We keep losing orders from small machine shops and machine builders who load parts in grinding dust and coolant, because open grippers clog and wear there. I want a sealed two-jaw parallel gripper, run on compressed air, in our catalogue for them. It should be IP65, with 20 mm of total stroke and a supply of 4 to 8 bar. Each jaw should push outward with 315 N at 6 bar from the air alone. Many customers grip rings from the inside, so if the air fails it has to keep hold of a 3 kg part. Each jaw must stand 1,200 N up or down, and static moments of 70 N m about its travel, 45 about the front-to-back axis and 35 about the upright axis. Allow at most 0.05 mm of play in its guide.

At 6 bar it should open or close within 0.2 s, with fingers of up to 400 g each. People won't fit throttles, so it has to survive without them. Aim for five million cycles between services. Keep it under 1.5 kg, and within 140 mm across the open jaws, 60 deep and 95 high. It must fit the plates and fingers customers already own. The plates have a 66 x 38 mm pattern, M6 from below or M5 from above, with 9 mm centring sleeves, and air inlets 46 apart, 14.5 behind centre. Some bolt it from the front with two M6, 66 apart and 42 up. Fingers take two M6, 15 apart, with 9 mm sleeves. Hoses use M5 fittings at the front, where the usual magnetic switches for size 8 T-slots also go.

We'd make about 800 a year and need to build one for €250 or less. We have an ordinary machine shop with mills, lathes, grinders, broaching, sheet metal, welding and printers. Suppliers can do castings, forgings, extrusions, plastic and rubber mouldings, springs, heat treatment and coatings.

## Design

X runs along the jaws, Y from front to back and Z up from the mounting face.

**What sets the sizes**

Five cases govern: 315 N out of each jaw at 6 bar, 8 bar in the cylinder, 70 N m rolling a jaw, one jaw meeting the work before the other, and an inside grip with no air.

**Moving two jaws together in little room**

1. **One piston drives both jaws through a wedge.** The alternative is two pistons with racks and a pinion. Each needs 315 / 0.6 = 525 mm², a 26 mm bore before friction. Side by side with three 3 mm walls they take 61 mm, over the 60 allowed. Stacked under a 28 mm jaw guide, with four such walls, they take 92 mm of the 95 allowed. One upright cylinder below the jaws fits.

2. **The wedge's flanks lean 40° from the piston axis, and the bore is 40 mm.** The piston gives 0.6 x 1,257 = 754 N. I allow 40 N of seal drag and a friction of 0.1, which is 5.7° on the flank. Each jaw then gets 357 / tan 45.7° - 36 = 312 N; at a friction of 0.08 it gets 334 N. A 36 mm bore gives only about 250 N. At 50° the jaw force falls to about 208 N. At 30° the piston must travel 17.6 mm, and with the 14.5 mm wedge that overfills the 28 mm guide. At 40° it travels 12.15 mm, including the hooks' backlash.

3. **T-hooks push and pull.** Their outer flanks open the jaws, and their inner flanks shut them by the lips of the jaws' T-slots.

4. **A crossbar guides the wedge.** If one jaw touches first, the whole thrust leaves through one flank. At 8 bar with the spring that is (1,005 + 280) / tan 40° = 1.5 kN sideways. The crossbar's ends slide in two upright ways in the housing walls. Their 47 mm² would see 33 MPa if they took it all; the piston's guide ring takes a share.

**Stiff jaws that tolerate grit**

5. **The jaws slide in a plain, nearly square tunnel.** Ball guides would need protection from grit and would take much of the €250. The finger sleeves need 15 + 9 = 24 mm of height, so the tunnel is 28 mm square. Each jaw bears on four flats 18.3 mm wide and about 28.5 long. At 70 N m the pressure is 3 x 70,000 / (4 x 9.15² x 28.5) = 22 MPa, before slots and edge effects. A 20 mm tunnel with the same corners would give about 69 MPa and could not take the sleeves.

6. **Hardened steel runs on hard-anodised 7075.** The jaws are 16MnCr5, ground to 0.02 mm of play across and 0.04 in height. Their cut corners carry air and grease.

**One body for guide and cylinder**

7. **The housing is one block.** A bolted head and cylinder would add a sealed joint between the jaw guide and the bore that must line up with it. A die casting would need a tool paid off over 800 a year, and its guide, bore and ports would still be machined.

8. **The bore stands 1.5 mm toward the back.** The switch slots are 4.5 deep. A centred bore would leave about 0.3 mm behind them; this leaves 1.8, and 3.25 at the back.

9. **The top cover is stainless steel.** Only 1.2 mm of aluminium lies over the jaw tunnel, so the 5.8 mm cover backs it against upward jaw loads.

**Keeping coolant out while the jaws breathe**

10. **Each jaw has a round-cornered nose and a nitrile U-ring with a wiper.** The seal covers 4.4 mm of nose and the jaw travels 10.2 with backlash, so a 17 mm nose is enough. The octagonal body behind stands proud of the nose's corners, so the seal goes on from outside after the jaw is in.

11. **A sintered filter vents the jaw chamber.** The jaws displace about 711 x 10 x 2 = 14 cm³ a stroke, which would otherwise pump dirt past the lips. Its M5 port can also take sealing air.

**Holding on without air**

12. **A spring under the piston pushes the jaws open.** A check valve alone holds only until something leaks. The spring has 3 mm wire, five active coils and a free length of 65.5. It gives 190 N open and 280 N shut. At 4 bar the closing thrust is 0.4 x 1,178 = 471 N, leaving 191 N, so a much stronger spring would spoil closing.

**Surviving without throttles**

13. **A 1.5 mm feed meters each side of the piston.** It serves the front ports and the plate inlets alike and must not be drilled larger. Cushions would need more seals and height. The stops are metal on metal: the piston's boss on the bore roof, and its skirt on the base cover's rim.

14. **A ring magnet works the switches** at any angle of the piston. Aluminium lets its field through.

**Making 800 a year**

Apart from the spring, the metal pieces we make are cut from solid; only the jaw seal and cover gasket need moulds.

- Housing: milled on six sides, fine-bored, broached, hard anodised. Tunnel and ways are straight for the broach, with chip room at the foot of each way.
- Top cover: milled 303 stainless, passivated.
- Base cover: milled 6061, anodised.
- Jaws: milled, case-hardened, ground, noses polished, blackened.
- Wedge, crossbar and rod: one piece of 16MnCr5, milled, turned, hardened, ground.
- Piston: turned 6061, hard anodised.
- Spring: coiled, ends ground, shot-peened by the supplier.
- Bought: X-ring, POM guide ring, O-rings, magnet, filter, screws, dowels and plugs, and the check valve, packed loose; it isn't in the model or its parts list yet.

The gripper carries no cable or hose of its own. A notch in the base cover lets the switch leads out.

**Putting it together**

1. Press in the dowels, fit the rod O-ring, and grease guide, ways and bore.
2. Slide in both jaws and leave them 5 mm beyond open.
3. Push the wedge down its ways. Its toes land on the jaws' lips and draw the jaws in.
4. Fit the piston's seal, guide ring and magnet. Insert it from below and screw it to the rod with sealant.
5. Add the spring and port O-rings, then press home the base cover, with its O-ring and M3 plugs fitted, and screw it down.
6. Grease the wedge and fit the gasket and top cover.
7. Push the greased jaw seals over the noses until they snap in.
8. Fit the front plugs and filter, leak-test, and cycle at 4 and 8 bar.

For service, first vent both sides of the check valve. The jaw seals come out from outside, and grease goes in through the plugged port beside the filter.

**Check against the brief**

- IP65: to be tested.
- Stroke 20 mm: met, 10 per jaw.
- 315 N per jaw: to be tested; 312 to 334 N by the sum above. At a friction of 0.1 that is 3 N short, so the bore must grow unless the test shows less friction.
- 4 to 8 bar: to be tested at both ends.
- 3 kg without air: missed for smooth fingers when only the spring holds. Near open each flank gets (190 - 40) / 2 = 75 N and each jaw 75 / tan 45.7° - 7.5 = 66 N. That needs a finger friction of 0.22; at 0.1 it holds 1.3 kg. Heavier parts need rough or form-fitting fingers. As customers bring their own, a double piloted check valve with hand vents is packed with each gripper, for the air lines close to it or its plate. With only 4 bar locked in, each flank gets (503 - 40) / 2 = 231 N and each jaw 231 / tan 45.7° - 23 = 202 N, so the jaws hold 2 x 202 x 0.1 = 40 N against the part's 29 N. How long it holds a 3 kg part from inside, and the heaviest part allowed from outside, before leaks leave only the spring must be tested before release; the valve adds cost and keeps the jaws under pressure until it is vented. Where a customer leaves it out, only the spring holds and the miss stays open: you must still tell us whether the catalogue may make the valve a condition for 3 kg.
- Jaw loads: to be tested, especially at the flats' edges. With the jaws shut, the wedge's window leaves their inner ends only two strips of roof, each about 1.3 mm wide. The pressure there at 45 N m must be worked out first; if it is too high, the jaws need wider flats.
- Play 0.05 mm: met, 0.04 as drawn; each jaw is ground to its own anodised guide, with 0.01 left for the grinding tolerance. Bolting from above presses the roof down and takes up some of the height play.
- 0.2 s: to be tested; estimated at 73 ms opening and 157 closing without the check valve, which slows both, so it must be in the line for the test.
- 400 g fingers without throttles: to be tested at the bare metal stops.
- Five million cycles: to be tested. The spring's stress swings by about 270 MPa, so its order calls for shot-peening.
- Under 1.5 kg: met, about 1.3 kg.
- Size: met, 122 x 54.5 x 84.5 mm, filter included, against 140 x 60 x 95.
- Plates, fingers, fittings and switch slots: met. The base has the 66 x 38 mm pattern with 9 mm sleeve seats, and inlets 46 apart, 14.5 behind centre; the front bolts sit 66 apart and 42 up. Fingers get two M6, 15 apart, with 9 mm seats, hoses M5 ports, and switches T-slots 5.5 mm wide at the mouth and 6.5 inside. The front bolts cross the holes for the M5 screws from above, so those two mountings can't be used together.
- 800 a year: not shown. The processes suit it, but the machine hours for about 16 a week must be added up against what the shop has free.
- €250: not costed, which must be done before release; the check valve counts toward it. Plain guides, cutting from solid and only two moulds serve it.

The spring also weakens outside grips. At 6 bar near shut, about 170 N a jaw remains at a friction of 0.1. With no air the spring opens the jaws and drops the part, which is why the valve has to lock the closing side as well. That only delays the drop, and smooth fingers on oily parts hold just 2 x 170 x 0.1 = 34 N there at 6 bar. At 4 bar the 191 N left, less 40 N of seal drag, gives about 66 N a jaw, which holds 13 N. The catalogue therefore allows at most 1 kg, or 10 N, for outside grips, and less if the leak test with the check valve calls for it.

design.py (build123d, millimetres) builds the pieces and their assembly, and ends with product, the parts list, where each made piece names the folder of its shop programs. Its other words: bodies: what moves as one, the first standing still; joins: how the copies of a body hold; joints: a tree, each at 0 in the pose drawn; flexible: thin and springy; stops: copies that meet at the end of a range; loops: pins that close a linkage; springs: their two ends; order: each copy with the way it comes from, and how far; show: about six seconds of the product at work; stands: false if it is held, hung or bolted down; mounted: what a wall, door or bench holds; along: threaded on before the wire is fixed; in_place: wound, tied or threaded where it sits; yearly: how many are made in a year; spec: the ratings, loads, sizes and flows of such a product; aside: pushed off its place meanwhile; drives: what moves each axis; tools: tool points with their payload.

FILE: design.py
"""Sealed pneumatic parallel gripper, size 40, with opening spring. Drawn open.

X runs along the jaws, Y from front to back, Z up from the base.
"""
import math

from build123d import *


# Threads: (major diameter, pitch)
M3, M4, M5, M6 = (3, 0.5), (4, 0.7), (5, 0.8), (6, 1.0)
EDGE, FINE_EDGE, THREAD_MOUTH = 0.3, 0.2, 0.1  # broken edges and hole mouths
SINK = 2.24  # ISO 10642 head, per mm of thread
POINT = 0.5 / math.tan(math.radians(59))  # length of a drill's point, per mm of diameter

# Housing, outside
HEIGHT, DEPTH = 84.5, 49.5
BODY_L, STEP_Z, STEP_R = 80.5, 45, 1
HEAD_L, HEAD_CORNER_L, HEAD_CORNER_R = 101, 96.5, 1
FRONT_Y = -DEPTH / 2

# Jaws and their guide. The housing's sizes are as machined: its hard anodising closes each bore and slot by COAT
COAT = 0.025
STROKE = 10  # each jaw
JAW_Z, JAW_OPEN_X = 63.5, 61
GUIDE_W, GUIDE_H = 28, 28
GUIDE_R, GUIDE_LEAD, GUIDE_LEAD_R = 4.5, 0.5, 6  # nearly square, so that wide flats take the jaws' moments
GUIDE_PLAY, BOLT_SINK = 0.02, 0.02  # each jaw is ground to its guide; four M5 screws from above press the roof down by BOLT_SINK
JAW_W, JAW_H, JAW_R = GUIDE_W - COAT - GUIDE_PLAY, GUIDE_H - COAT - GUIDE_PLAY - BOLT_SINK, 9
JAW_EDGE = 0.5  # the seal goes on over it
NOSE_L, NOSE_RAMP = 17, 30  # the round-cornered nose is the seal's track; behind it the jaw widens to an octagon
JAW_L, JAW_CORNER, JAW_CORNER_R, JAW_LEAD = 45.5, 4.2, 1.5, 0.6  # the cut corners are channels for air and grease
HORN_L, HORN_W, HORN_TIP_H, HORN_Z = 4.5, 25, 5, 3  # a ridge on the inner end carries the T-slot's lips on, over the wedge's crossbar
LIP_BLUNT, LIP_BLUNT_R = 1.2, 0.5  # a notch under the jaw lifts the lips' lower ends off the guide
WELL_D, WELL_X = 10, -27  # grease well across the jaw, behind the T-slot
FINGER_PITCH = 15
FINGER_THREAD_L, FINGER_DRILL_L = 14, 17
SLEEVE_D, SLEEVE_SEAT_L = 9, 2.1  # 9 H7 seat for a ZBH-9 centring sleeve

# Jaw seal, a U-ring with a wiper, pushed in over the nose until it snaps behind the mouth: widths are measured outward from the nose
MOUTH_GAP = 2
SEAL_X, SEAL_GROOVE_W, SEAL_GROOVE_GAP = 46, 3.2, 2.6
SEAL_BEAD_W, SEAL_RELIEF, SEAL_BACK_R = 2.6, 0.4, 0.5
LIP_BEND, WIPER_BEND, CREST_Z = 0.35, 0.15, -0.7  # thin lips drag little, so that the spring alone opens the jaws
CUP_AT, CUP_W, CUP_FLOOR_W, CUP_DEEP = 1.15, 0.9, 0.5, 2  # the hollow between the lips
WIPER_L, WIPER_T, WIPER_R = 3.7, 1.8, 1.3

# Wedge: two T-hooks on a web, in one piece with its crossbar and its rod
WEDGE_ANGLE = 40  # from the piston's axis
SLOPE = math.tan(math.radians(WEDGE_ANGLE))
WEDGE_H, WEDGE_FOOT_X, WEDGE_TOE_X, TOE_R = 14.5, 24.5, 19.5, 0.8
RIDGE_X, TOE_H = WEDGE_FOOT_X - WEDGE_H * SLOPE, (WEDGE_FOOT_X - WEDGE_TOE_X) / SLOPE
HOOK_W, HOOK_T, WEB_T, HOOK_ROOT_R = 14, 5, 4.6, 0.5  # the unground root fillets stay clear of the jaws' lips
HOOK_RUN = HOOK_T / math.cos(math.radians(WEDGE_ANGLE))  # a hook's thickness along X
HOOK_PLAY, HOOK_SLOT_W = 0.15, 14.4
WEB_SLOT_W = 6  # narrow, so that the jaw's lower flat runs on beside it as two lands
JAW_RUN = STROKE + HOOK_PLAY * HOOK_RUN / HOOK_T  # the stroke and the hooks' backlash
LIFT = JAW_RUN / SLOPE  # the piston's stroke
WEDGE_SHUT_Z = JAW_Z - GUIDE_H / 2 + 1.2
WEDGE_Z = WEDGE_SHUT_Z + LIFT
ROD_D, ROD_SEAT_D, ROD_LEAD, ROD_ROOT_R = 9.97, 10, 0.6, 0.8
ROD_FLAT_L, ROD_FLAT_R = 1, 3  # the web's pockets run out into the rod's top, where the jaws pass
ROD_THREAD_L, ROD_DRILL_L = 12, 15
WINDOW_L, WINDOW_W, WINDOW_R = 41, 15.4, 2.2  # the wedge goes in here; the jaws bear on the roof beside it and beyond its ends

# Wedge guide: the crossbar's ends slide in two upright ways in the housing's walls, which take the side force when one jaw meets the work first
WAY_W, WAY_SPAN, WAY_PLAY, WAY_END_PLAY = 7, 35, 0.03, 0.07
BAR_T, BAR_L, BAR_H, BAR_R, BAR_LEAD = WAY_W - COAT - WAY_PLAY, WAY_SPAN - COAT - WAY_END_PLAY, 9.5, 0.8, 0.5
BAR_GROUND_Y = WINDOW_W / 2 - 0.4  # its flanks are ground from here outward, so that it passes the ways' slots in the roof
RUNOUT_D, RUNOUT_Y, RUNOUT_H, RUNOUT_Z = 12, 12.7, 1.5, 49.7  # chip room at the foot of each way

# Cylinder: set toward the back, to leave a wall behind the sensor slots; the rod stands on its axis
BORE_D, BORE_Y, ROOF_Z, BORE_LEAD = 40, 1.5, 44.5, 0.8
BORE_AREA = math.pi * BORE_D**2 / 4
ROD_HOLE_D = 10.2  # clear of the rod: only its O-ring touches
ROD_CORD, ROD_GROOVE_D, ROD_GROOVE_W = 1.5, 12.5, 2
ROD_SEAL_Z = (ROOF_Z + JAW_Z - GUIDE_H / 2) / 2

# Piston: heights are measured down from its stop boss. Only the seal and the guide ring touch the bore
PISTON_D, PISTON_H, BOSS_D, BOSS_H, ROD_SEAT_L = 39.6, 14.5, 16, 0.5, 3
CROWN_T, HUB_D, HUB_L, HUB_ROOT_R = 4, 16, 9, 1
MAGNET_D, MAGNET_BORE, MAGNET_T, MAGNET_SEAT_D = 39, 35, 2.5, 34.9  # a ring, so that the piston may stand at any angle
X_RING_BORE, X_RING_CORD = 34.59, 2.62
PISTON_SEAL_AT, PISTON_GROOVE_W, PISTON_GROOVE_D = 6, 3, 35.4
BAND_W, BAND_T, BAND_SLIT = 4, 1.5, 1.5
BAND_AT, BAND_GROOVE_W, BAND_GROOVE_D = 11.1, 4.2, 36.9
PISTON_SCREW_L = 16
ROD_L = WEDGE_Z - ROOF_Z + ROD_SEAT_L

# Opening spring, shot-peened, with ground ends: 190 N open, 280 N shut. Its coils have room to swell in the pockets
SPRING_WIRE, SPRING_D, SPRING_COILS, SPRING_FREE = 3, 31.5, 5, 65.5
SPRING_POCKET_D, SPRING_Z = 32.8, 1.8
SPRING_L = ROOF_Z - CROWN_T - SPRING_Z

# Top cover
TOP_L, TOP_T, TOP_SEAT_L, SEAT_R = 85, 5.8, 85.2, 0.5
TOP_Z = HEIGHT - TOP_T
TOP_SCREW_X, TOP_SCREW_Y, TOP_BORE_D = 40, 38, 9.4
LOW_HEAD_D, LOW_HEAD_H, LOW_HEAD_KEY, TOP_SCREW_L = 8.5, 3.5, 3, 12  # DIN 7984 M5
TOP_SINK = 3.6
M5_CLEAR_D = 5.5
TOP_THREAD_L, TOP_DRILL_L = 11.5, 14.5
TOP_POCKET_L, TOP_POCKET_H, TOP_POCKET_R = 40, 4, 3.5  # grease room, no larger than the window, since the cover backs the guide's roof
GASKET_L, GASKET_W, GASKET_R, GASKET_CORD = 72, 48, 12, 2  # a rounded rhombus round window and ways, inboard of the screws
GASKET_GROOVE_W, GASKET_GROOVE_H = 2.5, 1.6
DOWEL_X, DOWEL_Y = 12, 21
DOWEL_D, DOWEL_L, DOWEL_IN, DOWEL_PRESS_D, DOWEL_SLIP_D = 3, 8, 5.5, 2.98, 3.03

# Base cover
BASE_L, BASE_T, RECESS_L, RECESS_H = 54.3, 3.8, 54.8, 4
NOTCH_W, NOTCH_DEEP, NOTCH_R = 20.5, 5, 3.5
SPIGOT_D, SPIGOT_H, BASE_CORD, BASE_SEAL_AT, BASE_GROOVE_W, BASE_GROOVE_D = 39.9, 5.8, 2, 3, 2.7, 36.8
RIM_D, RIM_GAP_W, RIM_GAP_H = 38, 7, 7  # the stop for the shut position, with two air gaps in line with the feed
RIM_H = ROOF_Z - PISTON_H - LIFT - RECESS_H
BASE_SCREW_X, BASE_SCREW_Y, BASE_SCREW_L, BASE_CLEAR_D = 34, 38, 12, 4.5
BASE_THREAD_L, BASE_DRILL_L = 9.5, 12

# Mounting: M6 from below or M5 from above on 66 x 38, their heads sunk in the cover, or two M6 from the front; the base and the back have sleeve seats
MOUNT_X, MOUNT_Y = 66, 38
MOUNT_D, MOUNT_THREAD_L = 5.1, 14  # above the cross holes they open out to M5 clearance
CROSS_Z, CROSS_D, CROSS_HEAD_D, CROSS_HEAD_L = 42, 6.6, 10.5, 28.5
BLOCK_Y, BLOCK_Z, BLOCK_THREAD_L, BLOCK_DRILL_L = 6.2, 32.5, 4.5, 6.5  # M3 for a sensor block
BLOCK_PITCH = 7  # its second thread, under the head

# Sensor slots: T-slots for size 8 cylinder switches
SLOT_PITCH, SLOT_W, SLOT_TOP_Z = 10, 5.5, 56.3
SLOT_INNER_W, SLOT_DEEP, SLOT_LIP = 6.5, 4.5, 1  # the cutter leaves the floor's corners sharp

# Air: M5 ports. The left one shuts the jaws, the right one opens them
PORT_X, PORT_Z, PORT_THREAD_L = 24.5, 35.5, 6.5
PLUG_X, PLUG_Z, PLUG_L = -24, 46, 4
VENT_X = 5.5  # the filter on the right, the grease port on the left
AIR_D, AIR_L = 4.2, 40.5  # drillings from the front
VENT_THREAD_L, VENT_DRILL_L, VENT_D, VENT_L = 5.2, 6.4, 2.5, 11.5  # they step down to pass the wedge's way
RISER_X, RISER_Y, RISER_L = 23, 14.5, 32.5  # upright drillings from the base ports to the front ports' drillings
RISER_RING_D, RISER_CORD, RISER_SEAT_D, RISER_SEAT_H, BASE_PLUG_L = 4, 1.5, 7.2, 1.2, 3
SCALLOP_R, SCALLOP_H, SCALLOP_DEEP = 12.5, 2, 5.5  # from the plugged drilling to the top of the bore
FEED_D = 1.5  # a narrow feed from each riser meters the air, in and out: it sets the stroke times and spares the stops
UPPER_FEED_AT = Vector(-RISER_X, RISER_Y, RECESS_H + RISER_L)  # upright, from the left riser's end to the plugged drilling
UPPER_FEED_L = PLUG_Z - UPPER_FEED_AT.Z
FEED_Z, FEED_ANGLE = 13, 45  # slanted, from the right riser to the foot of the bore
FEED_WAY = Vector(RISER_X, RISER_Y - BORE_Y, 0).normalized()
FEED_AT = Vector(0, BORE_Y, FEED_Z) + FEED_WAY * BORE_D / 2
FEED_ALONG = FEED_WAY * math.cos(math.radians(FEED_ANGLE)) + Vector(0, 0, math.sin(math.radians(FEED_ANGLE)))
FEED_L = (Vector(RISER_X, RISER_Y, FEED_Z) - FEED_AT).length / math.cos(math.radians(FEED_ANGLE))

# Vent filter, M5
FILTER_AF, FILTER_H, FILTER_RING_T = 7, 4.6, 0.4
FILTER_THREAD_L, FILTER_BORE_D = 4.4, 2.8
SINTER_D, SINTER_T, SINTER_SEAT_L = 5.9, 2, 2.2
PORE_D, PORE_PITCH = 0.55, 0.8


def pattern(length, width):
    return [(sx * length / 2, sy * width / 2) for sx, sy in ((-1, -1), (1, -1), (1, 1), (-1, 1))]


MOUNTS = pattern(MOUNT_X, MOUNT_Y)
TOP_SCREWS = pattern(TOP_SCREW_X, TOP_SCREW_Y)
BASE_SCREWS = pattern(BASE_SCREW_X, BASE_SCREW_Y)
DOWELS = [(-DOWEL_X, -DOWEL_Y), (DOWEL_X, DOWEL_Y)]
RISERS = [(-RISER_X, RISER_Y), (RISER_X, RISER_Y)]
FRONT_PLUGS = [(-VENT_X, JAW_Z), (PLUG_X, PLUG_Z)]

FRONT = Plane.XZ.offset(DEPTH / 2)
BOTTOM = (Align.CENTER, Align.CENTER, Align.MIN)
TOP = (Align.CENTER, Align.CENTER, Align.MAX)


def core(thread):
    """The tap drill of a thread."""
    return round(thread[0] - thread[1], 1)


def drilling(*steps, mouth=EDGE, point=True):
    """A stepped hole down from z = 0: each step is (diameter, depth)."""
    first = steps[0][0] / 2
    outline, top = [(0, 0), (first + mouth, 0)], mouth
    for d, depth in steps:
        outline += [(d / 2, -top), (d / 2, -depth)]
        top = depth
    outline.append((0, -top - point * POINT * steps[-1][0]))
    with BuildPart() as hole:
        with BuildSketch(Plane.XZ):
            Polygon(*dict.fromkeys(outline), align=None)
        revolve(axis=Axis.Z)
    return hole.part


def tapped(thread, thread_l, drill_l):
    return drilling((thread[0], thread_l), (core(thread), drill_l), mouth=THREAD_MOUTH)


def cut(hole, places, facing):
    """Sinks the hole at each place into a face that looks the given way."""
    with Locations(*[Plane(place, z_dir=facing) for place in places]):
        add(hole, mode=Mode.SUBTRACT)


def nose_section(gap=0):
    """The outline that the jaw seal follows, gap outside the guide's flats."""
    with BuildSketch() as section:
        RectangleRounded(GUIDE_W + 2 * gap, GUIDE_H + 2 * gap, JAW_R + gap)
    return section.sketch


def gasket_plan(gap=0):
    """The gasket's centre line, or a line gap outside it."""
    grown = 1 + 2 * gap * math.hypot(1 / GASKET_L, 1 / GASKET_W)
    x, y = grown * GASKET_L / 2, grown * GASKET_W / 2
    with BuildSketch() as plan:
        Polygon((x, 0), (0, y), (-x, 0), (0, -y), align=None)
        fillet(plan.vertices(), GASKET_R + gap)
    return plan.sketch


def across(width):
    """The plane of a seal's section: its x points outward from the path, its y along Z."""
    return Plane.YZ.shift_origin((0, width / 2, 0))


def make_ring(outer, inner, height):
    with BuildPart() as ring:
        with BuildSketch():
            Circle(outer / 2)
            Circle(inner / 2, mode=Mode.SUBTRACT)
        extrude(amount=height)
    return ring.part


def head_plan():
    """The head from above, crowned at both ends."""
    with BuildSketch() as plan:
        with BuildLine():
            end = ThreePointArc((HEAD_CORNER_L / 2, FRONT_Y), (HEAD_L / 2, 0), (HEAD_CORNER_L / 2, -FRONT_Y))
            mirror(end, Plane.YZ)
            Line((-HEAD_CORNER_L / 2, FRONT_Y), end @ 0)
            Line((-HEAD_CORNER_L / 2, -FRONT_Y), end @ 1)
        make_face()
        fillet(plan.vertices(), HEAD_CORNER_R)
    return plan.sketch


def make_housing():
    with BuildPart() as housing:
        # Block with crowned ends, stepped in below the head
        extrude(head_plan(), amount=HEIGHT)
        with BuildSketch(Plane.XZ):
            with Locations((-BODY_L, 0), (BODY_L, 0)):
                RectangleRounded(BODY_L, 2 * STEP_Z, STEP_R)
            with Locations((0, HEIGHT)):
                RectangleRounded(TOP_SEAT_L, 2 * TOP_T, SEAT_R)
            RectangleRounded(RECESS_L, 2 * RECESS_H, SEAT_R)
        extrude(amount=DEPTH, both=True, mode=Mode.SUBTRACT)
        chamfer(housing.edges().group_by(Axis.Z)[-1], EDGE)

        # Jaw guide, with a lead-in, a seal groove and a mouth at each end
        with BuildSketch(Plane.YZ):
            with Locations((0, JAW_Z)):
                RectangleRounded(GUIDE_W, GUIDE_H, GUIDE_R)
        extrude(amount=HEAD_L, both=True, mode=Mode.SUBTRACT)
        for side in (-1, 1):
            guide_end = Plane((side * (SEAL_X - SEAL_GROOVE_W / 2), 0, JAW_Z), (0, side, 0), (side, 0, 0))
            for gap, length in ((SEAL_GROOVE_GAP, SEAL_GROOVE_W), (MOUTH_GAP, HEAD_L / 2 - SEAL_X + SEAL_GROOVE_W)):
                extrude(guide_end * nose_section(gap), amount=length, mode=Mode.SUBTRACT)
            with BuildSketch(guide_end):
                RectangleRounded(GUIDE_W + 2 * GUIDE_LEAD, GUIDE_H + 2 * GUIDE_LEAD, GUIDE_LEAD_R + GUIDE_LEAD)
            extrude(amount=-2 * GUIDE_LEAD, taper=45, mode=Mode.SUBTRACT)

        # Window for the wedge, its lower edge broken where the jaws pass, and the ways of its crossbar
        with BuildSketch(Plane.XY.offset(TOP_Z)):
            RectangleRounded(WINDOW_L, WINDOW_W, WINDOW_R)
        extrude(amount=JAW_Z - TOP_Z, mode=Mode.SUBTRACT)
        chamfer(housing.faces().filter_by(Plane.XY).filter_by_position(Axis.Z, JAW_Z + GUIDE_H / 2 - 0.01, JAW_Z + GUIDE_H / 2 + 0.01)[0].inner_wires()[0].edges(), FINE_EDGE)
        with BuildSketch(Plane.XY.offset(TOP_Z)):
            Rectangle(WAY_W, WAY_SPAN)
        extrude(amount=RUNOUT_Z - TOP_Z, mode=Mode.SUBTRACT)
        with BuildSketch(Plane.XY.offset(RUNOUT_Z)):
            SlotCenterToCenter(2 * RUNOUT_Y, RUNOUT_D, rotation=90)
        extrude(amount=RUNOUT_H, mode=Mode.SUBTRACT)

        # Cylinder, rod hole and rod seal groove
        cut(drilling((BORE_D, ROOF_Z - RECESS_H), mouth=BORE_LEAD, point=False), [(0, BORE_Y, RECESS_H)], (0, 0, -1))
        cut(drilling((ROD_HOLE_D, JAW_Z - ROOF_Z)), [(0, BORE_Y, JAW_Z - GUIDE_H / 2)], (0, 0, 1))
        with Locations((0, BORE_Y, ROD_SEAL_Z)):
            Cylinder(ROD_GROOVE_D / 2, ROD_GROOVE_W, mode=Mode.SUBTRACT)

        # Sensor slots
        for width, start, depth in ((SLOT_W, 0, SLOT_LIP), (SLOT_INNER_W, SLOT_LIP, SLOT_DEEP - SLOT_LIP)):
            with BuildSketch(FRONT.offset(-start)):
                with GridLocations(SLOT_PITCH, 0, 2, 1):
                    SlotCenterToCenter(2 * SLOT_TOP_Z - SLOT_W, width, rotation=90)
            extrude(amount=-depth, mode=Mode.SUBTRACT)

        # Mounting holes
        cut(drilling((M5_CLEAR_D, TOP_Z - CROSS_Z), (MOUNT_D, TOP_Z), mouth=THREAD_MOUTH), [(x, y, TOP_Z) for x, y in MOUNTS], (0, 0, 1))
        cut(drilling((SLEEVE_D, SLEEVE_SEAT_L), (M6[0], MOUNT_THREAD_L), point=False), [(x, y, 0) for x, y in MOUNTS], (0, 0, -1))
        cut(drilling((CROSS_HEAD_D, CROSS_HEAD_L), (CROSS_D, DEPTH)), [(s * MOUNT_X / 2, FRONT_Y, CROSS_Z) for s in (-1, 1)], (0, -1, 0))
        cut(drilling((SLEEVE_D, SLEEVE_SEAT_L), point=False), [(s * MOUNT_X / 2, -FRONT_Y, CROSS_Z) for s in (-1, 1)], (0, 1, 0))
        for side in (-1, 1):
            cut(tapped(M3, BLOCK_THREAD_L, BLOCK_DRILL_L), [(side * BODY_L / 2, BLOCK_Y, BLOCK_Z + k * BLOCK_PITCH) for k in (0, 1)], (side, 0, 0))

        # Threads and dowel holes for the covers
        cut(tapped(M5, TOP_THREAD_L, TOP_DRILL_L), [(x, y, TOP_Z) for x, y in TOP_SCREWS], (0, 0, 1))
        cut(drilling((DOWEL_PRESS_D, DOWEL_IN + 1)), [(x, y, TOP_Z) for x, y in DOWELS], (0, 0, 1))
        cut(tapped(M4, BASE_THREAD_L, BASE_DRILL_L), [(x, y, RECESS_H) for x, y in BASE_SCREWS], (0, 0, -1))

        # Air ways
        cut(tapped(M5, PORT_THREAD_L, AIR_L), [(-PORT_X, FRONT_Y, PORT_Z), (PORT_X, FRONT_Y, PORT_Z), (PLUG_X, FRONT_Y, PLUG_Z)], (0, -1, 0))
        for hole in (tapped(M5, VENT_THREAD_L, VENT_DRILL_L), drilling((VENT_D, VENT_L))):
            cut(hole, [(s * VENT_X, FRONT_Y, JAW_Z) for s in (-1, 1)], (0, -1, 0))
        cut(drilling((RISER_SEAT_D, RISER_SEAT_H), (AIR_D, RISER_L), mouth=0), [(x, y, RECESS_H) for x, y in RISERS], (0, 0, -1))
        cut(drilling((FEED_D, UPPER_FEED_L), mouth=0), [UPPER_FEED_AT], (0, 0, -1))
        with Locations((SCALLOP_R - SCALLOP_DEEP - BORE_D / 2, BORE_Y, ROOF_Z)):
            Cylinder(SCALLOP_R, SCALLOP_H, align=TOP, mode=Mode.SUBTRACT)
        cut(drilling((FEED_D, FEED_D + FEED_L), mouth=0), [FEED_AT - FEED_ALONG * FEED_D], -FEED_ALONG)
    return housing.part


def top_plan():
    with BuildSketch() as plan:
        RectangleRounded(TOP_L, DEPTH, SEAT_R)
    return plan.sketch


def make_top_cover():
    """Origin: the middle of its underside."""
    with BuildPart() as cover:
        extrude(top_plan(), amount=TOP_T)
        chamfer(cover.edges().group_by(Axis.Z)[-1], FINE_EDGE)
        chamfer(cover.edges().group_by(Axis.Z)[0], EDGE)
        with BuildSketch():
            RectangleRounded(TOP_POCKET_L, WINDOW_W, TOP_POCKET_R)
        extrude(amount=TOP_POCKET_H, mode=Mode.SUBTRACT)
        with BuildSketch():
            add(gasket_plan(GASKET_GROOVE_W / 2))
            add(gasket_plan(-GASKET_GROOVE_W / 2), mode=Mode.SUBTRACT)
        extrude(amount=GASKET_GROOVE_H, mode=Mode.SUBTRACT)
        cut(drilling((TOP_BORE_D, TOP_T), mouth=FINE_EDGE), [(x, y, TOP_T) for x, y in MOUNTS], (0, 0, 1))
        cut(drilling((TOP_BORE_D, TOP_SINK), (M5_CLEAR_D, TOP_T), mouth=FINE_EDGE), [(x, y, TOP_T) for x, y in TOP_SCREWS], (0, 0, 1))
        cut(drilling((DOWEL_SLIP_D, DOWEL_L - DOWEL_IN + 1)), [(x, y, 0) for x, y in DOWELS], (0, 0, -1))
    return cover.part


def base_plan():
    """The base cover's plate, notched for the sensor leads."""
    with BuildSketch() as plan:
        RectangleRounded(BASE_L, DEPTH, EDGE)
        with Locations((0, FRONT_Y)):
            RectangleRounded(NOTCH_W, 2 * NOTCH_DEEP, NOTCH_R, mode=Mode.SUBTRACT)
    return plan.sketch


def make_base_cover():
    """Origin: the middle of the face that bears on the housing."""
    with BuildPart() as cover:
        extrude(base_plan(), amount=-BASE_T)
        chamfer(cover.edges().group_by(Axis.Z)[-1], FINE_EDGE)
        with Locations((0, BORE_Y)):
            Cylinder(SPIGOT_D / 2, SPIGOT_H, align=BOTTOM)
            chamfer(cover.edges().group_by(Axis.Z)[-1], EDGE)
            Cylinder(RIM_D / 2, RIM_H, align=BOTTOM)
        with Locations((0, BORE_Y, BASE_SEAL_AT - BASE_GROOVE_W / 2)):
            add(make_ring(BORE_D, BASE_GROOVE_D, BASE_GROOVE_W), mode=Mode.SUBTRACT)
        cut(drilling((SPRING_POCKET_D, RIM_H + RECESS_H - SPRING_Z), point=False), [(0, BORE_Y, RIM_H)], (0, 0, 1))
        with Locations(Plane((0, BORE_Y, RIM_H), FEED_WAY)):
            Box(BORE_D, RIM_GAP_W, RIM_GAP_H, align=TOP, mode=Mode.SUBTRACT)
        cut(drilling((BASE_CLEAR_D, BASE_T), mouth=(SINK * M4[0] - BASE_CLEAR_D) / 2), [(x, y, -BASE_T) for x, y in BASE_SCREWS], (0, 0, -1))
        cut(drilling((M3[0], BASE_T), mouth=THREAD_MOUTH), [(x, y, -BASE_T) for x, y in RISERS], (0, 0, -1))
    return cover.part


# The floor of a jaw's T-slot: its Z looks down and inward, at the wedge, and its X runs down the slope
HOOK_PLANE = Plane(
    (WEDGE_FOOT_X - JAW_OPEN_X, 0, WEDGE_Z - JAW_Z),
    x_dir=(SLOPE, 0, -1),
    z_dir=(-1, 0, -SLOPE),
).offset(-HOOK_PLAY / 2)


# The notch at the lips' lower ends: its corner, along the slope and above the slot's floor
BLUNT_AT = (HOOK_PLANE.origin.Z + JAW_H / 2) / math.cos(math.radians(WEDGE_ANGLE)) - (HOOK_T + HOOK_PLAY + LIP_BLUNT) * SLOPE, 0, HOOK_T


def body_section():
    """The jaw behind its nose: four flats and four cut corners."""
    with BuildSketch() as section:
        Rectangle(JAW_W, JAW_H)
        chamfer(section.vertices(), JAW_CORNER)
        fillet(section.vertices(), JAW_CORNER_R)
    return section.sketch


def make_jaw():
    """Origin: the middle of the face that takes the finger; the jaw runs toward -X."""
    with BuildPart() as jaw:
        # Nose, ramp and octagonal body
        with BuildSketch(Plane.YZ.offset(-NOSE_L)):
            RectangleRounded(JAW_W, JAW_H, JAW_R)
        extrude(amount=NOSE_L - JAW_L, taper=-NOSE_RAMP)
        extrude(Plane.YZ * body_section(), amount=-JAW_L, mode=Mode.INTERSECT)
        with BuildSketch(Plane.YZ):
            RectangleRounded(JAW_W, JAW_H, JAW_R)
        extrude(amount=-NOSE_L)
        chamfer(jaw.edges().group_by(Axis.X)[-1], JAW_EDGE)
        chamfer(jaw.edges().group_by(Axis.X)[0], JAW_LEAD)
        with BuildSketch(Plane.XZ):
            with Locations(Location((-JAW_L, HORN_Z), 90)):
                Trapezoid(HORN_TIP_H + 2 * HORN_L, HORN_L, 45, align=(Align.CENTER, Align.MIN))
        extrude(amount=HORN_W / 2, both=True)

        # The T-slot cutter leaves sharp corners
        with Locations(HOOK_PLANE):
            Box(2 * JAW_L, HOOK_SLOT_W, HOOK_T + HOOK_PLAY, align=BOTTOM, mode=Mode.SUBTRACT)
            Box(2 * JAW_L, WEB_SLOT_W, JAW_H, align=BOTTOM, mode=Mode.SUBTRACT)
        with BuildSketch(HOOK_PLANE * Location(BLUNT_AT, (90, 0, 0))):
            RectangleRounded(HOOK_T, HOOK_T, LIP_BLUNT_R, align=(Align.MIN, Align.MIN))
        extrude(amount=JAW_W, both=True, mode=Mode.SUBTRACT)

        for hole in (drilling((SLEEVE_D, SLEEVE_SEAT_L), mouth=FINE_EDGE, point=False), Pos(Z=-SLEEVE_SEAT_L) * drilling((M6[0], FINGER_THREAD_L - SLEEVE_SEAT_L), (core(M6), FINGER_DRILL_L - SLEEVE_SEAT_L))):
            cut(hole, [(0, 0, s * FINGER_PITCH / 2) for s in (-1, 1)], (1, 0, 0))
        for side in (-1, 1):
            cut(drilling((WELL_D, JAW_W / 2), point=False), [(WELL_X, side * JAW_W / 2, 0)], (0, side, 0))
    return jaw.part


def web_pocket():
    """The room for a jaw's lips, between the hooks and round the crossbar: from the web's face outward along Z."""
    with BuildPart() as pocket:
        with BuildSketch() as plan:
            with Locations((0, -ROD_FLAT_L)):
                Trapezoid(2 * (WEDGE_FOOT_X - HOOK_RUN + ROD_FLAT_L * SLOPE), WEDGE_H + 2 * ROD_FLAT_L, 90 - WEDGE_ANGLE, align=(Align.CENTER, Align.MIN))
            RectangleRounded(BAR_T, 2 * BAR_H, BAR_R, mode=Mode.SUBTRACT)
            fillet(plan.vertices().group_by(Axis.Y)[0].sort_by(Axis.X)[1:3], ROD_FLAT_R)
        extrude(amount=HOOK_W)
        fillet(pocket.edges().group_by(Axis.Z)[0], HOOK_ROOT_R)
    return pocket.part


def make_wedge():
    """Origin: the middle of its underside."""
    with BuildPart() as wedge:
        with BuildSketch(Plane.XZ) as roof:
            Polygon((-WEDGE_TOE_X, 0), (WEDGE_TOE_X, 0), (WEDGE_TOE_X, TOE_H), (RIDGE_X, WEDGE_H), (-RIDGE_X, WEDGE_H), (-WEDGE_TOE_X, TOE_H), align=None)
            fillet(roof.vertices(), TOE_R)
        extrude(amount=HOOK_W / 2, both=True)
        with BuildSketch(Plane.YZ.shift_origin((0, BORE_Y, 0))) as rod:
            Polygon((0, 0), (0, -ROD_L), (ROD_D / 2, -ROD_L), (ROD_D / 2, 0), (ROD_D / 2 + 2 * ROD_ROOT_R, 0), (ROD_D / 2 + 2 * ROD_ROOT_R, TOE_R), (0, TOE_R), align=None)
            fillet(rod.vertices().sort_by_distance((ROD_D / 2, 0))[0], ROD_ROOT_R)
            chamfer(rod.vertices().sort_by_distance((ROD_D / 2, -ROD_L))[0], ROD_LEAD)
        revolve(axis=Axis((0, BORE_Y, 0), (0, 0, 1)))
        with BuildSketch(Plane.XZ):
            RectangleRounded(BAR_T, BAR_H, BAR_R, align=(Align.CENTER, Align.MIN))
        extrude(amount=BAR_L / 2, both=True)
        chamfer(wedge.edges().group_by(Axis.Y)[0] + wedge.edges().group_by(Axis.Y)[-1], BAR_LEAD)
        with Locations(*[Plane((0, side * WEB_T / 2, 0), (-side, 0, 0), (0, side, 0)) for side in (-1, 1)]):
            add(web_pocket(), mode=Mode.SUBTRACT)
        cut(tapped(M5, ROD_THREAD_L, ROD_DRILL_L), [(0, BORE_Y, -ROD_L)], (0, 0, -1))
    return wedge.part


def make_piston():
    """Origin: the middle of the stop boss, on top."""
    with BuildPart() as piston:
        with Locations((0, 0, -BOSS_H - MAGNET_T)):
            Cylinder(PISTON_D / 2, PISTON_H - BOSS_H - MAGNET_T, align=TOP)
            chamfer(piston.edges().filter_by(GeomType.CIRCLE), EDGE)
            Cylinder(MAGNET_SEAT_D / 2, MAGNET_T, align=BOTTOM)
            chamfer(piston.edges().group_by(Axis.Z)[-1], EDGE)
        Cylinder(BOSS_D / 2, BOSS_H, align=TOP)
        for at, width, d in ((PISTON_SEAL_AT, PISTON_GROOVE_W, PISTON_GROOVE_D), (BAND_AT, BAND_GROOVE_W, BAND_GROOVE_D)):
            with Locations((0, 0, -at - width / 2)):
                add(make_ring(BORE_D, d, width), mode=Mode.SUBTRACT)
        cut(drilling((SPRING_POCKET_D, PISTON_H - CROWN_T), point=False), [(0, 0, -PISTON_H)], (0, 0, -1))
        Cylinder(HUB_D / 2, HUB_L, align=TOP)
        fillet(piston.faces().filter_by(Plane.XY).filter_by_position(Axis.Z, -CROWN_T - 0.01, -CROWN_T + 0.01)[0].inner_wires()[0].edges(), HUB_ROOT_R)
        cut(drilling((ROD_SEAT_D, ROD_SEAT_L), point=False), [(0, 0, 0)], (0, 0, 1))
        cut(drilling((M5_CLEAR_D, HUB_L), mouth=(SINK * M5[0] - M5_CLEAR_D) / 2), [(0, 0, -HUB_L)], (0, 0, -1))
    return piston.part


def make_spring():
    return make_ring(SPRING_D, SPRING_D - 2 * SPRING_WIRE, SPRING_L)


def make_jaw_seal():
    """As moulded. Origin: the middle of its groove; the lips point to -Z, and the wiper to +Z."""
    half = SEAL_BEAD_W / 2
    with BuildPart() as seal:
        with BuildSketch(across(GUIDE_H)) as section:
            Polygon(
                (-LIP_BEND, CREST_Z), (SEAL_RELIEF / 2, -half), (MOUTH_GAP, -half), (SEAL_GROOVE_GAP + LIP_BEND, CREST_Z), (SEAL_GROOVE_GAP, half),
                (WIPER_T, half), (WIPER_T, WIPER_L), (-WIPER_BEND, WIPER_L), (SEAL_RELIEF, half), align=None,
            )
            fillet(section.vertices().sort_by_distance((SEAL_GROOVE_GAP, half))[0], SEAL_BACK_R)
            fillet(section.vertices().sort_by_distance((WIPER_T, WIPER_L))[0], WIPER_R)
            with Locations((CUP_AT, -half)):
                Trapezoid(CUP_W, CUP_DEEP, math.degrees(math.atan2(2 * CUP_DEEP, CUP_W - CUP_FLOOR_W)), align=(Align.CENTER, Align.MIN), mode=Mode.SUBTRACT)
            fillet(section.vertices().sort_by_distance((CUP_AT, CUP_DEEP - half))[:2], CUP_FLOOR_W / 2)
        sweep(path=nose_section().wire())
    return seal.part


def make_piston_seal():
    """An X-ring, as it sits on its groove's floor."""
    with BuildPart() as seal:
        with BuildSketch(Plane.XZ):
            with Locations(((PISTON_GROOVE_D + X_RING_CORD) / 2, 0)):
                RectangleRounded(X_RING_CORD, X_RING_CORD, 0.2 * X_RING_CORD)
                with PolarLocations(0.7 * X_RING_CORD, 4):
                    Circle(0.33 * X_RING_CORD, mode=Mode.SUBTRACT)
        revolve(axis=Axis.Z)
    return seal.part


def make_guide_ring():
    with BuildPart() as band:
        add(make_ring(BAND_GROOVE_D + 2 * BAND_T, BAND_GROOVE_D, BAND_W))
        with Locations((0, BAND_GROOVE_D / 2, 0)):
            Box(BAND_SLIT, 4 * BAND_T, BAND_W, align=BOTTOM, mode=Mode.SUBTRACT)
    return band.part


def make_cover_gasket():
    with BuildPart() as gasket:
        with BuildSketch(across(gasket_plan().bounding_box().size.Y)):
            Circle(GASKET_CORD / 2)
        sweep(path=gasket_plan().wire())
    return gasket.part


def make_o_ring(bore, cord):
    with BuildPart() as o_ring:
        Torus((bore + cord) / 2, cord / 2)
    return o_ring.part


def make_top_screw():
    """DIN 7984 low-head cap screw."""
    with BuildPart() as screw:
        Cylinder(LOW_HEAD_D / 2, LOW_HEAD_H, align=BOTTOM)
        fillet(screw.edges().group_by(Axis.Z)[-1], EDGE)
        Cylinder(M5[0] / 2, TOP_SCREW_L, align=TOP)
        chamfer(screw.edges().group_by(Axis.Z)[0], 0.5)
        with BuildSketch(Plane.XY.offset(LOW_HEAD_H)):
            RegularPolygon(LOW_HEAD_KEY / 2, 6, major_radius=False, rotation=30)
        extrude(amount=-2.7, mode=Mode.SUBTRACT)
    return screw.part


def make_countersunk_screw(thread, length, key):
    """ISO 10642."""
    d = thread[0]
    with BuildPart() as screw:
        Cone(d / 2, SINK * d / 2, (SINK - 1) * d / 2, align=TOP)
        Cylinder(d / 2, length, align=TOP)
        chamfer(screw.edges().group_by(Axis.Z)[0], 0.1 * d)
        with BuildSketch():
            RegularPolygon(key / 2, 6, major_radius=False)
        extrude(amount=-0.44 * d, mode=Mode.SUBTRACT)
    return screw.part


def make_plug(thread, length):
    """ISO 4026 set screw."""
    d = thread[0]
    with BuildPart() as plug:
        Cylinder(d / 2, length, align=TOP)
        chamfer(plug.edges().group_by(Axis.Z)[0], 0.12 * d)
        chamfer(plug.edges().group_by(Axis.Z)[-1], 0.06 * d)
        with BuildSketch():
            RegularPolygon(d / 4, 6, major_radius=False)
        extrude(amount=-0.39 * length, mode=Mode.SUBTRACT)
    return plug.part


def make_pin(d, length, edge):
    with BuildPart() as pin:
        Cylinder(d / 2, length, align=BOTTOM)
        chamfer(pin.edges().filter_by(GeomType.CIRCLE), edge)
    return pin.part


def make_filter():
    with BuildPart() as body:
        with BuildSketch():
            RegularPolygon(FILTER_AF / 2, 6, major_radius=False)
        extrude(amount=FILTER_H)
        with BuildSketch(Plane.XZ):
            Polygon((0, 0), (FILTER_AF, 0), (FILTER_AF, FILTER_H - FILTER_AF / 8), (FILTER_AF / 2, FILTER_H), (0, FILTER_H), align=None)
        revolve(axis=Axis.Z, mode=Mode.INTERSECT)
        Cylinder(M5[0] / 2, FILTER_THREAD_L, align=TOP)
        chamfer(body.edges().group_by(Axis.Z)[0], 0.5)
        cut(drilling((SINTER_D, SINTER_SEAT_L), (SINTER_D - 1, SINTER_SEAT_L + 1), (FILTER_BORE_D, FILTER_H + FILTER_THREAD_L), mouth=FINE_EDGE), [(0, 0, FILTER_H)], (0, 0, 1))
    return body.part


def make_filter_disc():
    with BuildPart() as disc:
        with BuildSketch():
            Circle(SINTER_D / 2)
            Circle(PORE_D / 2, mode=Mode.SUBTRACT)
            for ring in (1, 2, 3):
                with PolarLocations(ring * PORE_PITCH, 6 * ring, start_angle=10 * ring):
                    Circle(PORE_D / 2, mode=Mode.SUBTRACT)
        extrude(amount=SINTER_T)
    return disc.part

if __name__ == "__main__":
    housing, top_cover, base_cover = make_housing(), make_top_cover(), make_base_cover()
    jaw, wedge, piston, spring = make_jaw(), make_wedge(), make_piston(), make_spring()
    jaw_seal, piston_seal, cover_gasket = make_jaw_seal(), make_piston_seal(), make_cover_gasket()
    base_o_ring, rod_seal, port_o_ring = make_o_ring(BASE_GROOVE_D, BASE_CORD), make_o_ring(ROD_SEAT_D, ROD_CORD), make_o_ring(RISER_RING_D, RISER_CORD)
    top_screw = make_top_screw()
    base_screw, piston_screw = make_countersunk_screw(M4, BASE_SCREW_L, 2.5), make_countersunk_screw(M5, PISTON_SCREW_L, 3)
    front_plug, base_plug = make_plug(M5, PLUG_L), make_plug(M3, BASE_PLUG_L)
    dowel, magnet, guide_ring = make_pin(DOWEL_D, DOWEL_L, 0.3), make_ring(MAGNET_D, MAGNET_BORE, MAGNET_T), make_guide_ring()
    vent_filter, filter_ring, filter_disc = make_filter(), make_ring(FILTER_AF, M5[0], FILTER_RING_T), make_filter_disc()
    FORWARD, DOWNWARD = (90, 0, 0), (180, 0, 0)
    assembly = Compound(children=[
        Location((0, 0, 0)) * housing,  # Housing-1
        Location((0, 0, TOP_Z)) * top_cover,  # Top cover-1
        Location((0, 0, RECESS_H)) * base_cover,  # Base cover-1
        Location((JAW_OPEN_X, 0, JAW_Z)) * jaw,  # Jaw-1
        Location((-JAW_OPEN_X, 0, JAW_Z), (0, 0, 180)) * jaw,  # Jaw-2
        Location((0, 0, WEDGE_Z)) * wedge,  # Wedge-1
        Location((0, BORE_Y, ROOF_Z)) * piston,  # Piston-1
        Location((0, BORE_Y, SPRING_Z)) * spring,  # Spring-1
        *[Location(Plane((s * SEAL_X, 0, JAW_Z), (0, s, 0), (s, 0, 0))) * jaw_seal for s in (1, -1)],  # Jaw seal
        Location((0, BORE_Y, ROOF_Z - PISTON_SEAL_AT)) * piston_seal,  # Piston seal-1
        Location((0, BORE_Y, ROOF_Z - BAND_AT - BAND_W / 2)) * guide_ring,  # Guide ring-1
        Location((0, 0, TOP_Z + GASKET_GROOVE_H - GASKET_CORD / 2)) * cover_gasket,  # Cover gasket-1
        Location((0, BORE_Y, RECESS_H + BASE_SEAL_AT)) * base_o_ring,  # Base O-ring-1
        Location((0, BORE_Y, ROD_SEAL_Z)) * rod_seal,  # Rod seal-1
        *[Location((x, y, RECESS_H + RISER_SEAT_H - RISER_CORD / 2)) * port_o_ring for x, y in RISERS],  # Port O-ring
        Location((0, BORE_Y, ROOF_Z - BOSS_H - MAGNET_T)) * magnet,  # Magnet-1
        Location((0, BORE_Y, ROOF_Z - HUB_L), DOWNWARD) * piston_screw,  # Piston screw-1
        *[Location((x, y, HEIGHT - TOP_SINK)) * top_screw for x, y in TOP_SCREWS],  # Top screw
        *[Location((x, y, RECESS_H - BASE_T), DOWNWARD) * base_screw for x, y in BASE_SCREWS],  # Base screw
        *[Location((x, y, TOP_Z - DOWEL_IN)) * dowel for x, y in DOWELS],  # Dowel
        *[Location((x, FRONT_Y, z), FORWARD) * front_plug for x, z in FRONT_PLUGS],  # Front plug
        *[Location((x, y, RECESS_H - BASE_T + EDGE), DOWNWARD) * base_plug for x, y in RISERS],  # Base plug
        Location((VENT_X, FRONT_Y, JAW_Z), FORWARD) * filter_ring,  # Filter washer-1
        Location((VENT_X, FRONT_Y - FILTER_RING_T, JAW_Z), FORWARD) * vent_filter,  # Filter-1
        Location((VENT_X, FRONT_Y - FILTER_RING_T - FILTER_H + SINTER_SEAT_L, JAW_Z), FORWARD) * filter_disc,  # Filter disc-1
    ])


def copies(name, count):
    return [f"{name}-{k + 1}" for k in range(count)]


UP, DOWN, AHEAD = [0, 0, 1], [0, 0, -1], [0, -1, 0]
HOOK_X = WEDGE_FOOT_X - HOOK_RUN / 2 - WEDGE_H / 4 * SLOPE
FINGER_L = 100  # a customer's finger
FILTER = "M5 vent filter with sintered stainless insert"

product = {
    "name": "Sealed parallel gripper, size 40, with opening spring",
    "yearly": 800,
    "pieces": {
        "Housing": {"folder": "housing", "material": "aluminium 7075-T6", "finish": "aluminium"},  # the guide's walls carry the jaws' rated moments
        "Top cover": {"folder": "top_cover", "material": "stainless steel 303", "finish": "stainless steel"},
        "Base cover": {"folder": "base_cover", "material": "aluminium 6061-T6", "finish": "aluminium"},
        "Jaw": {"folder": "jaw", "material": "case-hardening steel 16MnCr5", "finish": "blackened steel"},
        "Wedge": {"folder": "wedge", "material": "case-hardening steel 16MnCr5", "finish": "steel"},
        "Piston": {"folder": "piston", "material": "aluminium 6061-T6", "finish": "aluminium"},
        "Spring": {"folder": "spring", "material": "spring steel", "finish": "steel"},
        "Jaw seal": {"folder": "jaw_seal", "material": "rubber NBR", "finish": "#a8aaa9 rubber"},
        "Piston seal": {"bought": f"X-ring {X_RING_BORE}x{X_RING_CORD} NBR 70", "material": "rubber NBR", "finish": "black rubber", "grams": 0.8},
        "Guide ring": {"bought": f"split piston guide ring {BORE_D}x{BAND_W}x{BAND_T}, POM", "material": "acetal (POM)", "finish": "white plastic", "grams": 1, "flexible": True},
        "Cover gasket": {"folder": "cover_gasket", "material": "rubber NBR", "finish": "black rubber"},
        "Base O-ring": {"bought": "O-ring 36x2 NBR 70", "material": "rubber NBR", "finish": "black rubber", "grams": 0.5},
        "Rod seal": {"bought": f"ORING {ROD_SEAT_D}x{ROD_CORD}", "material": "rubber NBR"},
        "Port O-ring": {"bought": f"ORING {RISER_RING_D}x{RISER_CORD}", "material": "rubber NBR"},
        "Magnet": {"bought": f"ring magnet {MAGNET_D}x{MAGNET_BORE}x{MAGNET_T}, bonded NdFeB, magnetised axially", "finish": "dark grey paint", "grams": 3.5},
        "Piston screw": {"bought": f"ISO10642 M5x{PISTON_SCREW_L}"},
        "Top screw": {"bought": f"DIN 7984 M5x{TOP_SCREW_L} low-head cap screw, stainless A2", "material": "stainless steel 304", "finish": "stainless steel", "grams": 3.1,
                      "threads": [{"male": True, "d": M5[0], "pitch": M5[1], "from": [0, 0, 0], "to": [0, 0, -TOP_SCREW_L]}]},
        "Base screw": {"bought": f"ISO10642 M4x{BASE_SCREW_L}", "finish": "stainless steel"},
        "Dowel": {"bought": f"ISO2338 {DOWEL_D}x{DOWEL_L}"},
        "Front plug": {"bought": f"ISO4026 M5x{PLUG_L}", "finish": "stainless steel"},
        "Base plug": {"bought": f"ISO4026 M3x{BASE_PLUG_L}", "finish": "stainless steel"},
        "Filter": {"bought": FILTER, "material": "stainless steel 303", "finish": "stainless steel", "grams": 1.8,
                   "threads": [{"male": True, "d": M5[0], "pitch": M5[1], "from": [0, 0, 0], "to": [0, 0, -FILTER_THREAD_L]}]},
        "Filter washer": {"bought": FILTER, "material": "PA6", "finish": "black plastic", "grams": 0.01},
        "Filter disc": {"bought": FILTER, "material": "sintered stainless steel", "finish": "steel", "grams": 0.3},
    },
    "bodies": {
        "housing": ["Housing-1"],
        "piston": ["Piston-1", "Wedge-1", "Piston seal-1", "Guide ring-1", "Piston screw-1", "Magnet-1"],
        "right jaw": ["Jaw-1"],
        "left jaw": ["Jaw-2"],
    },
    "joins": [
        ["Magnet-1", "Piston-1", "glue"],
        *[[name, "Housing-1", "press"] for name in copies("Dowel", 2)],
        *[[name, "Housing-1", "glue"] for name in copies("Top screw", 4) + copies("Base screw", 4) + copies("Front plug", 2)],
        *[[name, "Base cover-1", "glue"] for name in copies("Base plug", 2)],
        ["Piston screw-1", "Wedge-1", "glue"],
        ["Wedge-1", "Piston-1", "glue"],  # seals the rod's seat, so that no air passes the piston along its screw
    ],
    "joints": [
        {"name": "piston", "type": "slide", "on": "housing", "moves": "piston", "at": [0, BORE_Y, ROD_SEAL_Z], "axis": UP, "range": [-LIFT, 0]},
        # The jaws are taken in the middle of their backlash; driven from flank to flank they travel STROKE
        {"name": "right jaw", "type": "slide", "on": "housing", "moves": "right jaw", "at": [MOUNT_X / 2, 0, JAW_Z], "axis": [1, 0, 0], "range": [-JAW_RUN, 0]},
        {"name": "left jaw", "type": "slide", "on": "housing", "moves": "left jaw", "at": [-MOUNT_X / 2, 0, JAW_Z], "axis": [-1, 0, 0], "range": [-JAW_RUN, 0]},
    ],
    "loops": [
        {"between": [body, "piston"], "type": "slot", "at": [s * HOOK_X, 0, WEDGE_Z + WEDGE_H / 4], "axis": [0, 1, 0], "along": [s * SLOPE, 0, -1]}
        for body, s in (("right jaw", 1), ("left jaw", -1))
    ],
    "stops": [
        {"joint": "piston", "at": 0, "between": ["Piston-1", "Housing-1"]},
        {"joint": "piston", "at": -LIFT, "between": ["Piston-1", "Base cover-1"]},
    ],
    "springs": [{"copy": "Spring-1", "from": ["housing", [0, BORE_Y, SPRING_Z]], "to": ["piston", [0, BORE_Y, SPRING_Z + SPRING_L]]}],
    # Air is the only supply, 4 to 8 bar: rated is the opening thrust at 6 bar, peak at 8, and opening takes 73 ms.
    "drives": [{"joint": "piston", "by": ["Housing-1", "Piston-1"], "rated": round(0.6 * BORE_AREA), "peak": round(0.8 * BORE_AREA), "speed": round(LIFT / 0.073)}],
    "tools": [{"on": name, "at": [s * JAW_OPEN_X, 0, JAW_Z], "payload_kg": 1.5} for name, s in (("Jaw-1", 1), ("Jaw-2", -1))],
    "order": [
        {"put": ["Housing-1"]},
        {"put": copies("Dowel", 2), "from": UP, "travel": 15},
        {"put": ["Rod seal-1"], "from": DOWN, "travel": 55},
        {"put": ["Jaw-1"], "from": [1, 0, 0], "travel": 45},
        {"put": ["Jaw-2"], "from": [-1, 0, 0], "travel": 45},
        # The jaws are left 5 beyond open, within 1. The wedge is pushed straight down its ways: its toes pass the jaws' ends,
        # land on the lips and draw both jaws in by themselves. Here the jaws wait further aside
        {"put": ["Wedge-1"], "from": UP, "travel": 50, "aside": {"Jaw-1": [9, 0, 0], "Jaw-2": [-9, 0, 0]}},
        {"group": "piston", "steps": [
            {"put": ["Piston-1"]},
            {"put": ["Piston seal-1"], "from": UP, "travel": 10},
            {"put": ["Guide ring-1"], "in_place": "opened"},
            {"put": ["Magnet-1"], "from": UP, "travel": 10},
        ]},
        {"put": ["@piston"], "from": DOWN, "travel": 50},
        {"put": ["Piston screw-1"], "from": DOWN, "travel": 55},
        {"put": ["Spring-1"], "from": DOWN, "travel": 45},
        {"put": copies("Port O-ring", 2), "from": DOWN, "travel": 10},
        {"group": "base", "steps": [
            {"put": ["Base cover-1"]},
            {"put": ["Base O-ring-1"], "from": UP, "travel": 15},
            {"put": copies("Base plug", 2), "from": DOWN, "travel": 8},
        ]},
        {"put": ["@base"], "from": DOWN, "travel": 25},  # pressed home against the spring
        {"put": copies("Base screw", 4), "from": DOWN, "travel": 15},
        {"group": "top", "steps": [
            {"put": ["Top cover-1"]},
            {"put": ["Cover gasket-1"], "from": DOWN, "travel": 5},
        ]},
        {"put": ["@top"], "from": UP, "travel": 10},
        {"put": copies("Top screw", 4), "from": UP, "travel": 20},
        {"put": ["Jaw seal-1"], "from": [1, 0, 0], "travel": 20},  # greased, and pushed home with a sleeve
        {"put": ["Jaw seal-2"], "from": [-1, 0, 0], "travel": 20},
        {"put": copies("Front plug", 2), "from": AHEAD, "travel": 10},
        {"put": ["Filter-1", "Filter washer-1", "Filter disc-1"], "from": AHEAD, "travel": 10},
    ],
    "show": [
        {"move": {"piston": -LIFT}, "seconds": 1.6},
        {"move": {"piston": 0}, "seconds": 1.2},
        {"move": {"piston": -LIFT}, "seconds": 1.6},
        {"move": {"piston": 0}, "seconds": 1.2},
    ],
    "stands": False,
    "mounted": ["Housing-1"],
    "spec": {
        "size": [2 * JAW_OPEN_X, None, HEIGHT],
        "grams": 1223,
        "ip": 65,
        "mates": [["Housing-1", "M5"], ["Housing-1", "M6"], ["Jaw-1", "M6"]],
        # Each jaw opens with 315 N from the air at 6 bar; the spring adds to that
        "work": [{"drive": "piston", "by": "fluid", "out": jaw, "travel": STROKE, "newtons": 315, "rated": round(0.6 * BORE_AREA)} for jaw in ("right jaw", "left jaw")],
        "loads": [
            {"in": "Housing-1", "bar": 8},
            {"on": "Jaw-1", "newtons": 1200, "way": DOWN, "at": [JAW_OPEN_X, 0, JAW_Z]},
            {"on": "Jaw-2", "newtons": 1200, "way": UP, "at": [-JAW_OPEN_X, 0, JAW_Z]},
            {"on": "Jaw-1", "newtons": 70e3 / FINGER_L, "way": AHEAD, "at": [MOUNT_X / 2, 0, JAW_Z + FINGER_L]},
            {"on": "Jaw-1", "newtons": 45e3 / FINGER_L, "way": [-1, 0, 0], "at": [JAW_OPEN_X, 0, JAW_Z + FINGER_L]},
            {"on": "Jaw-2", "newtons": 35e3 / FINGER_L, "way": [1, 0, 0], "at": [-JAW_OPEN_X, FINGER_L, JAW_Z]},
        ],
        "flows": [
            {"of": "air", "bar": 8, "in": [PORT_X, FRONT_Y + 2, PORT_Z], "out": [0, BORE_Y, SPRING_Z + 5], "bore": FEED_D},
            {"of": "air", "bar": 8, "in": [-PORT_X, FRONT_Y + 2, PORT_Z], "out": [-BORE_D / 2 - 1, BORE_Y, ROOF_Z - SCALLOP_H / 2], "bore": FEED_D},
        ],
    },
}
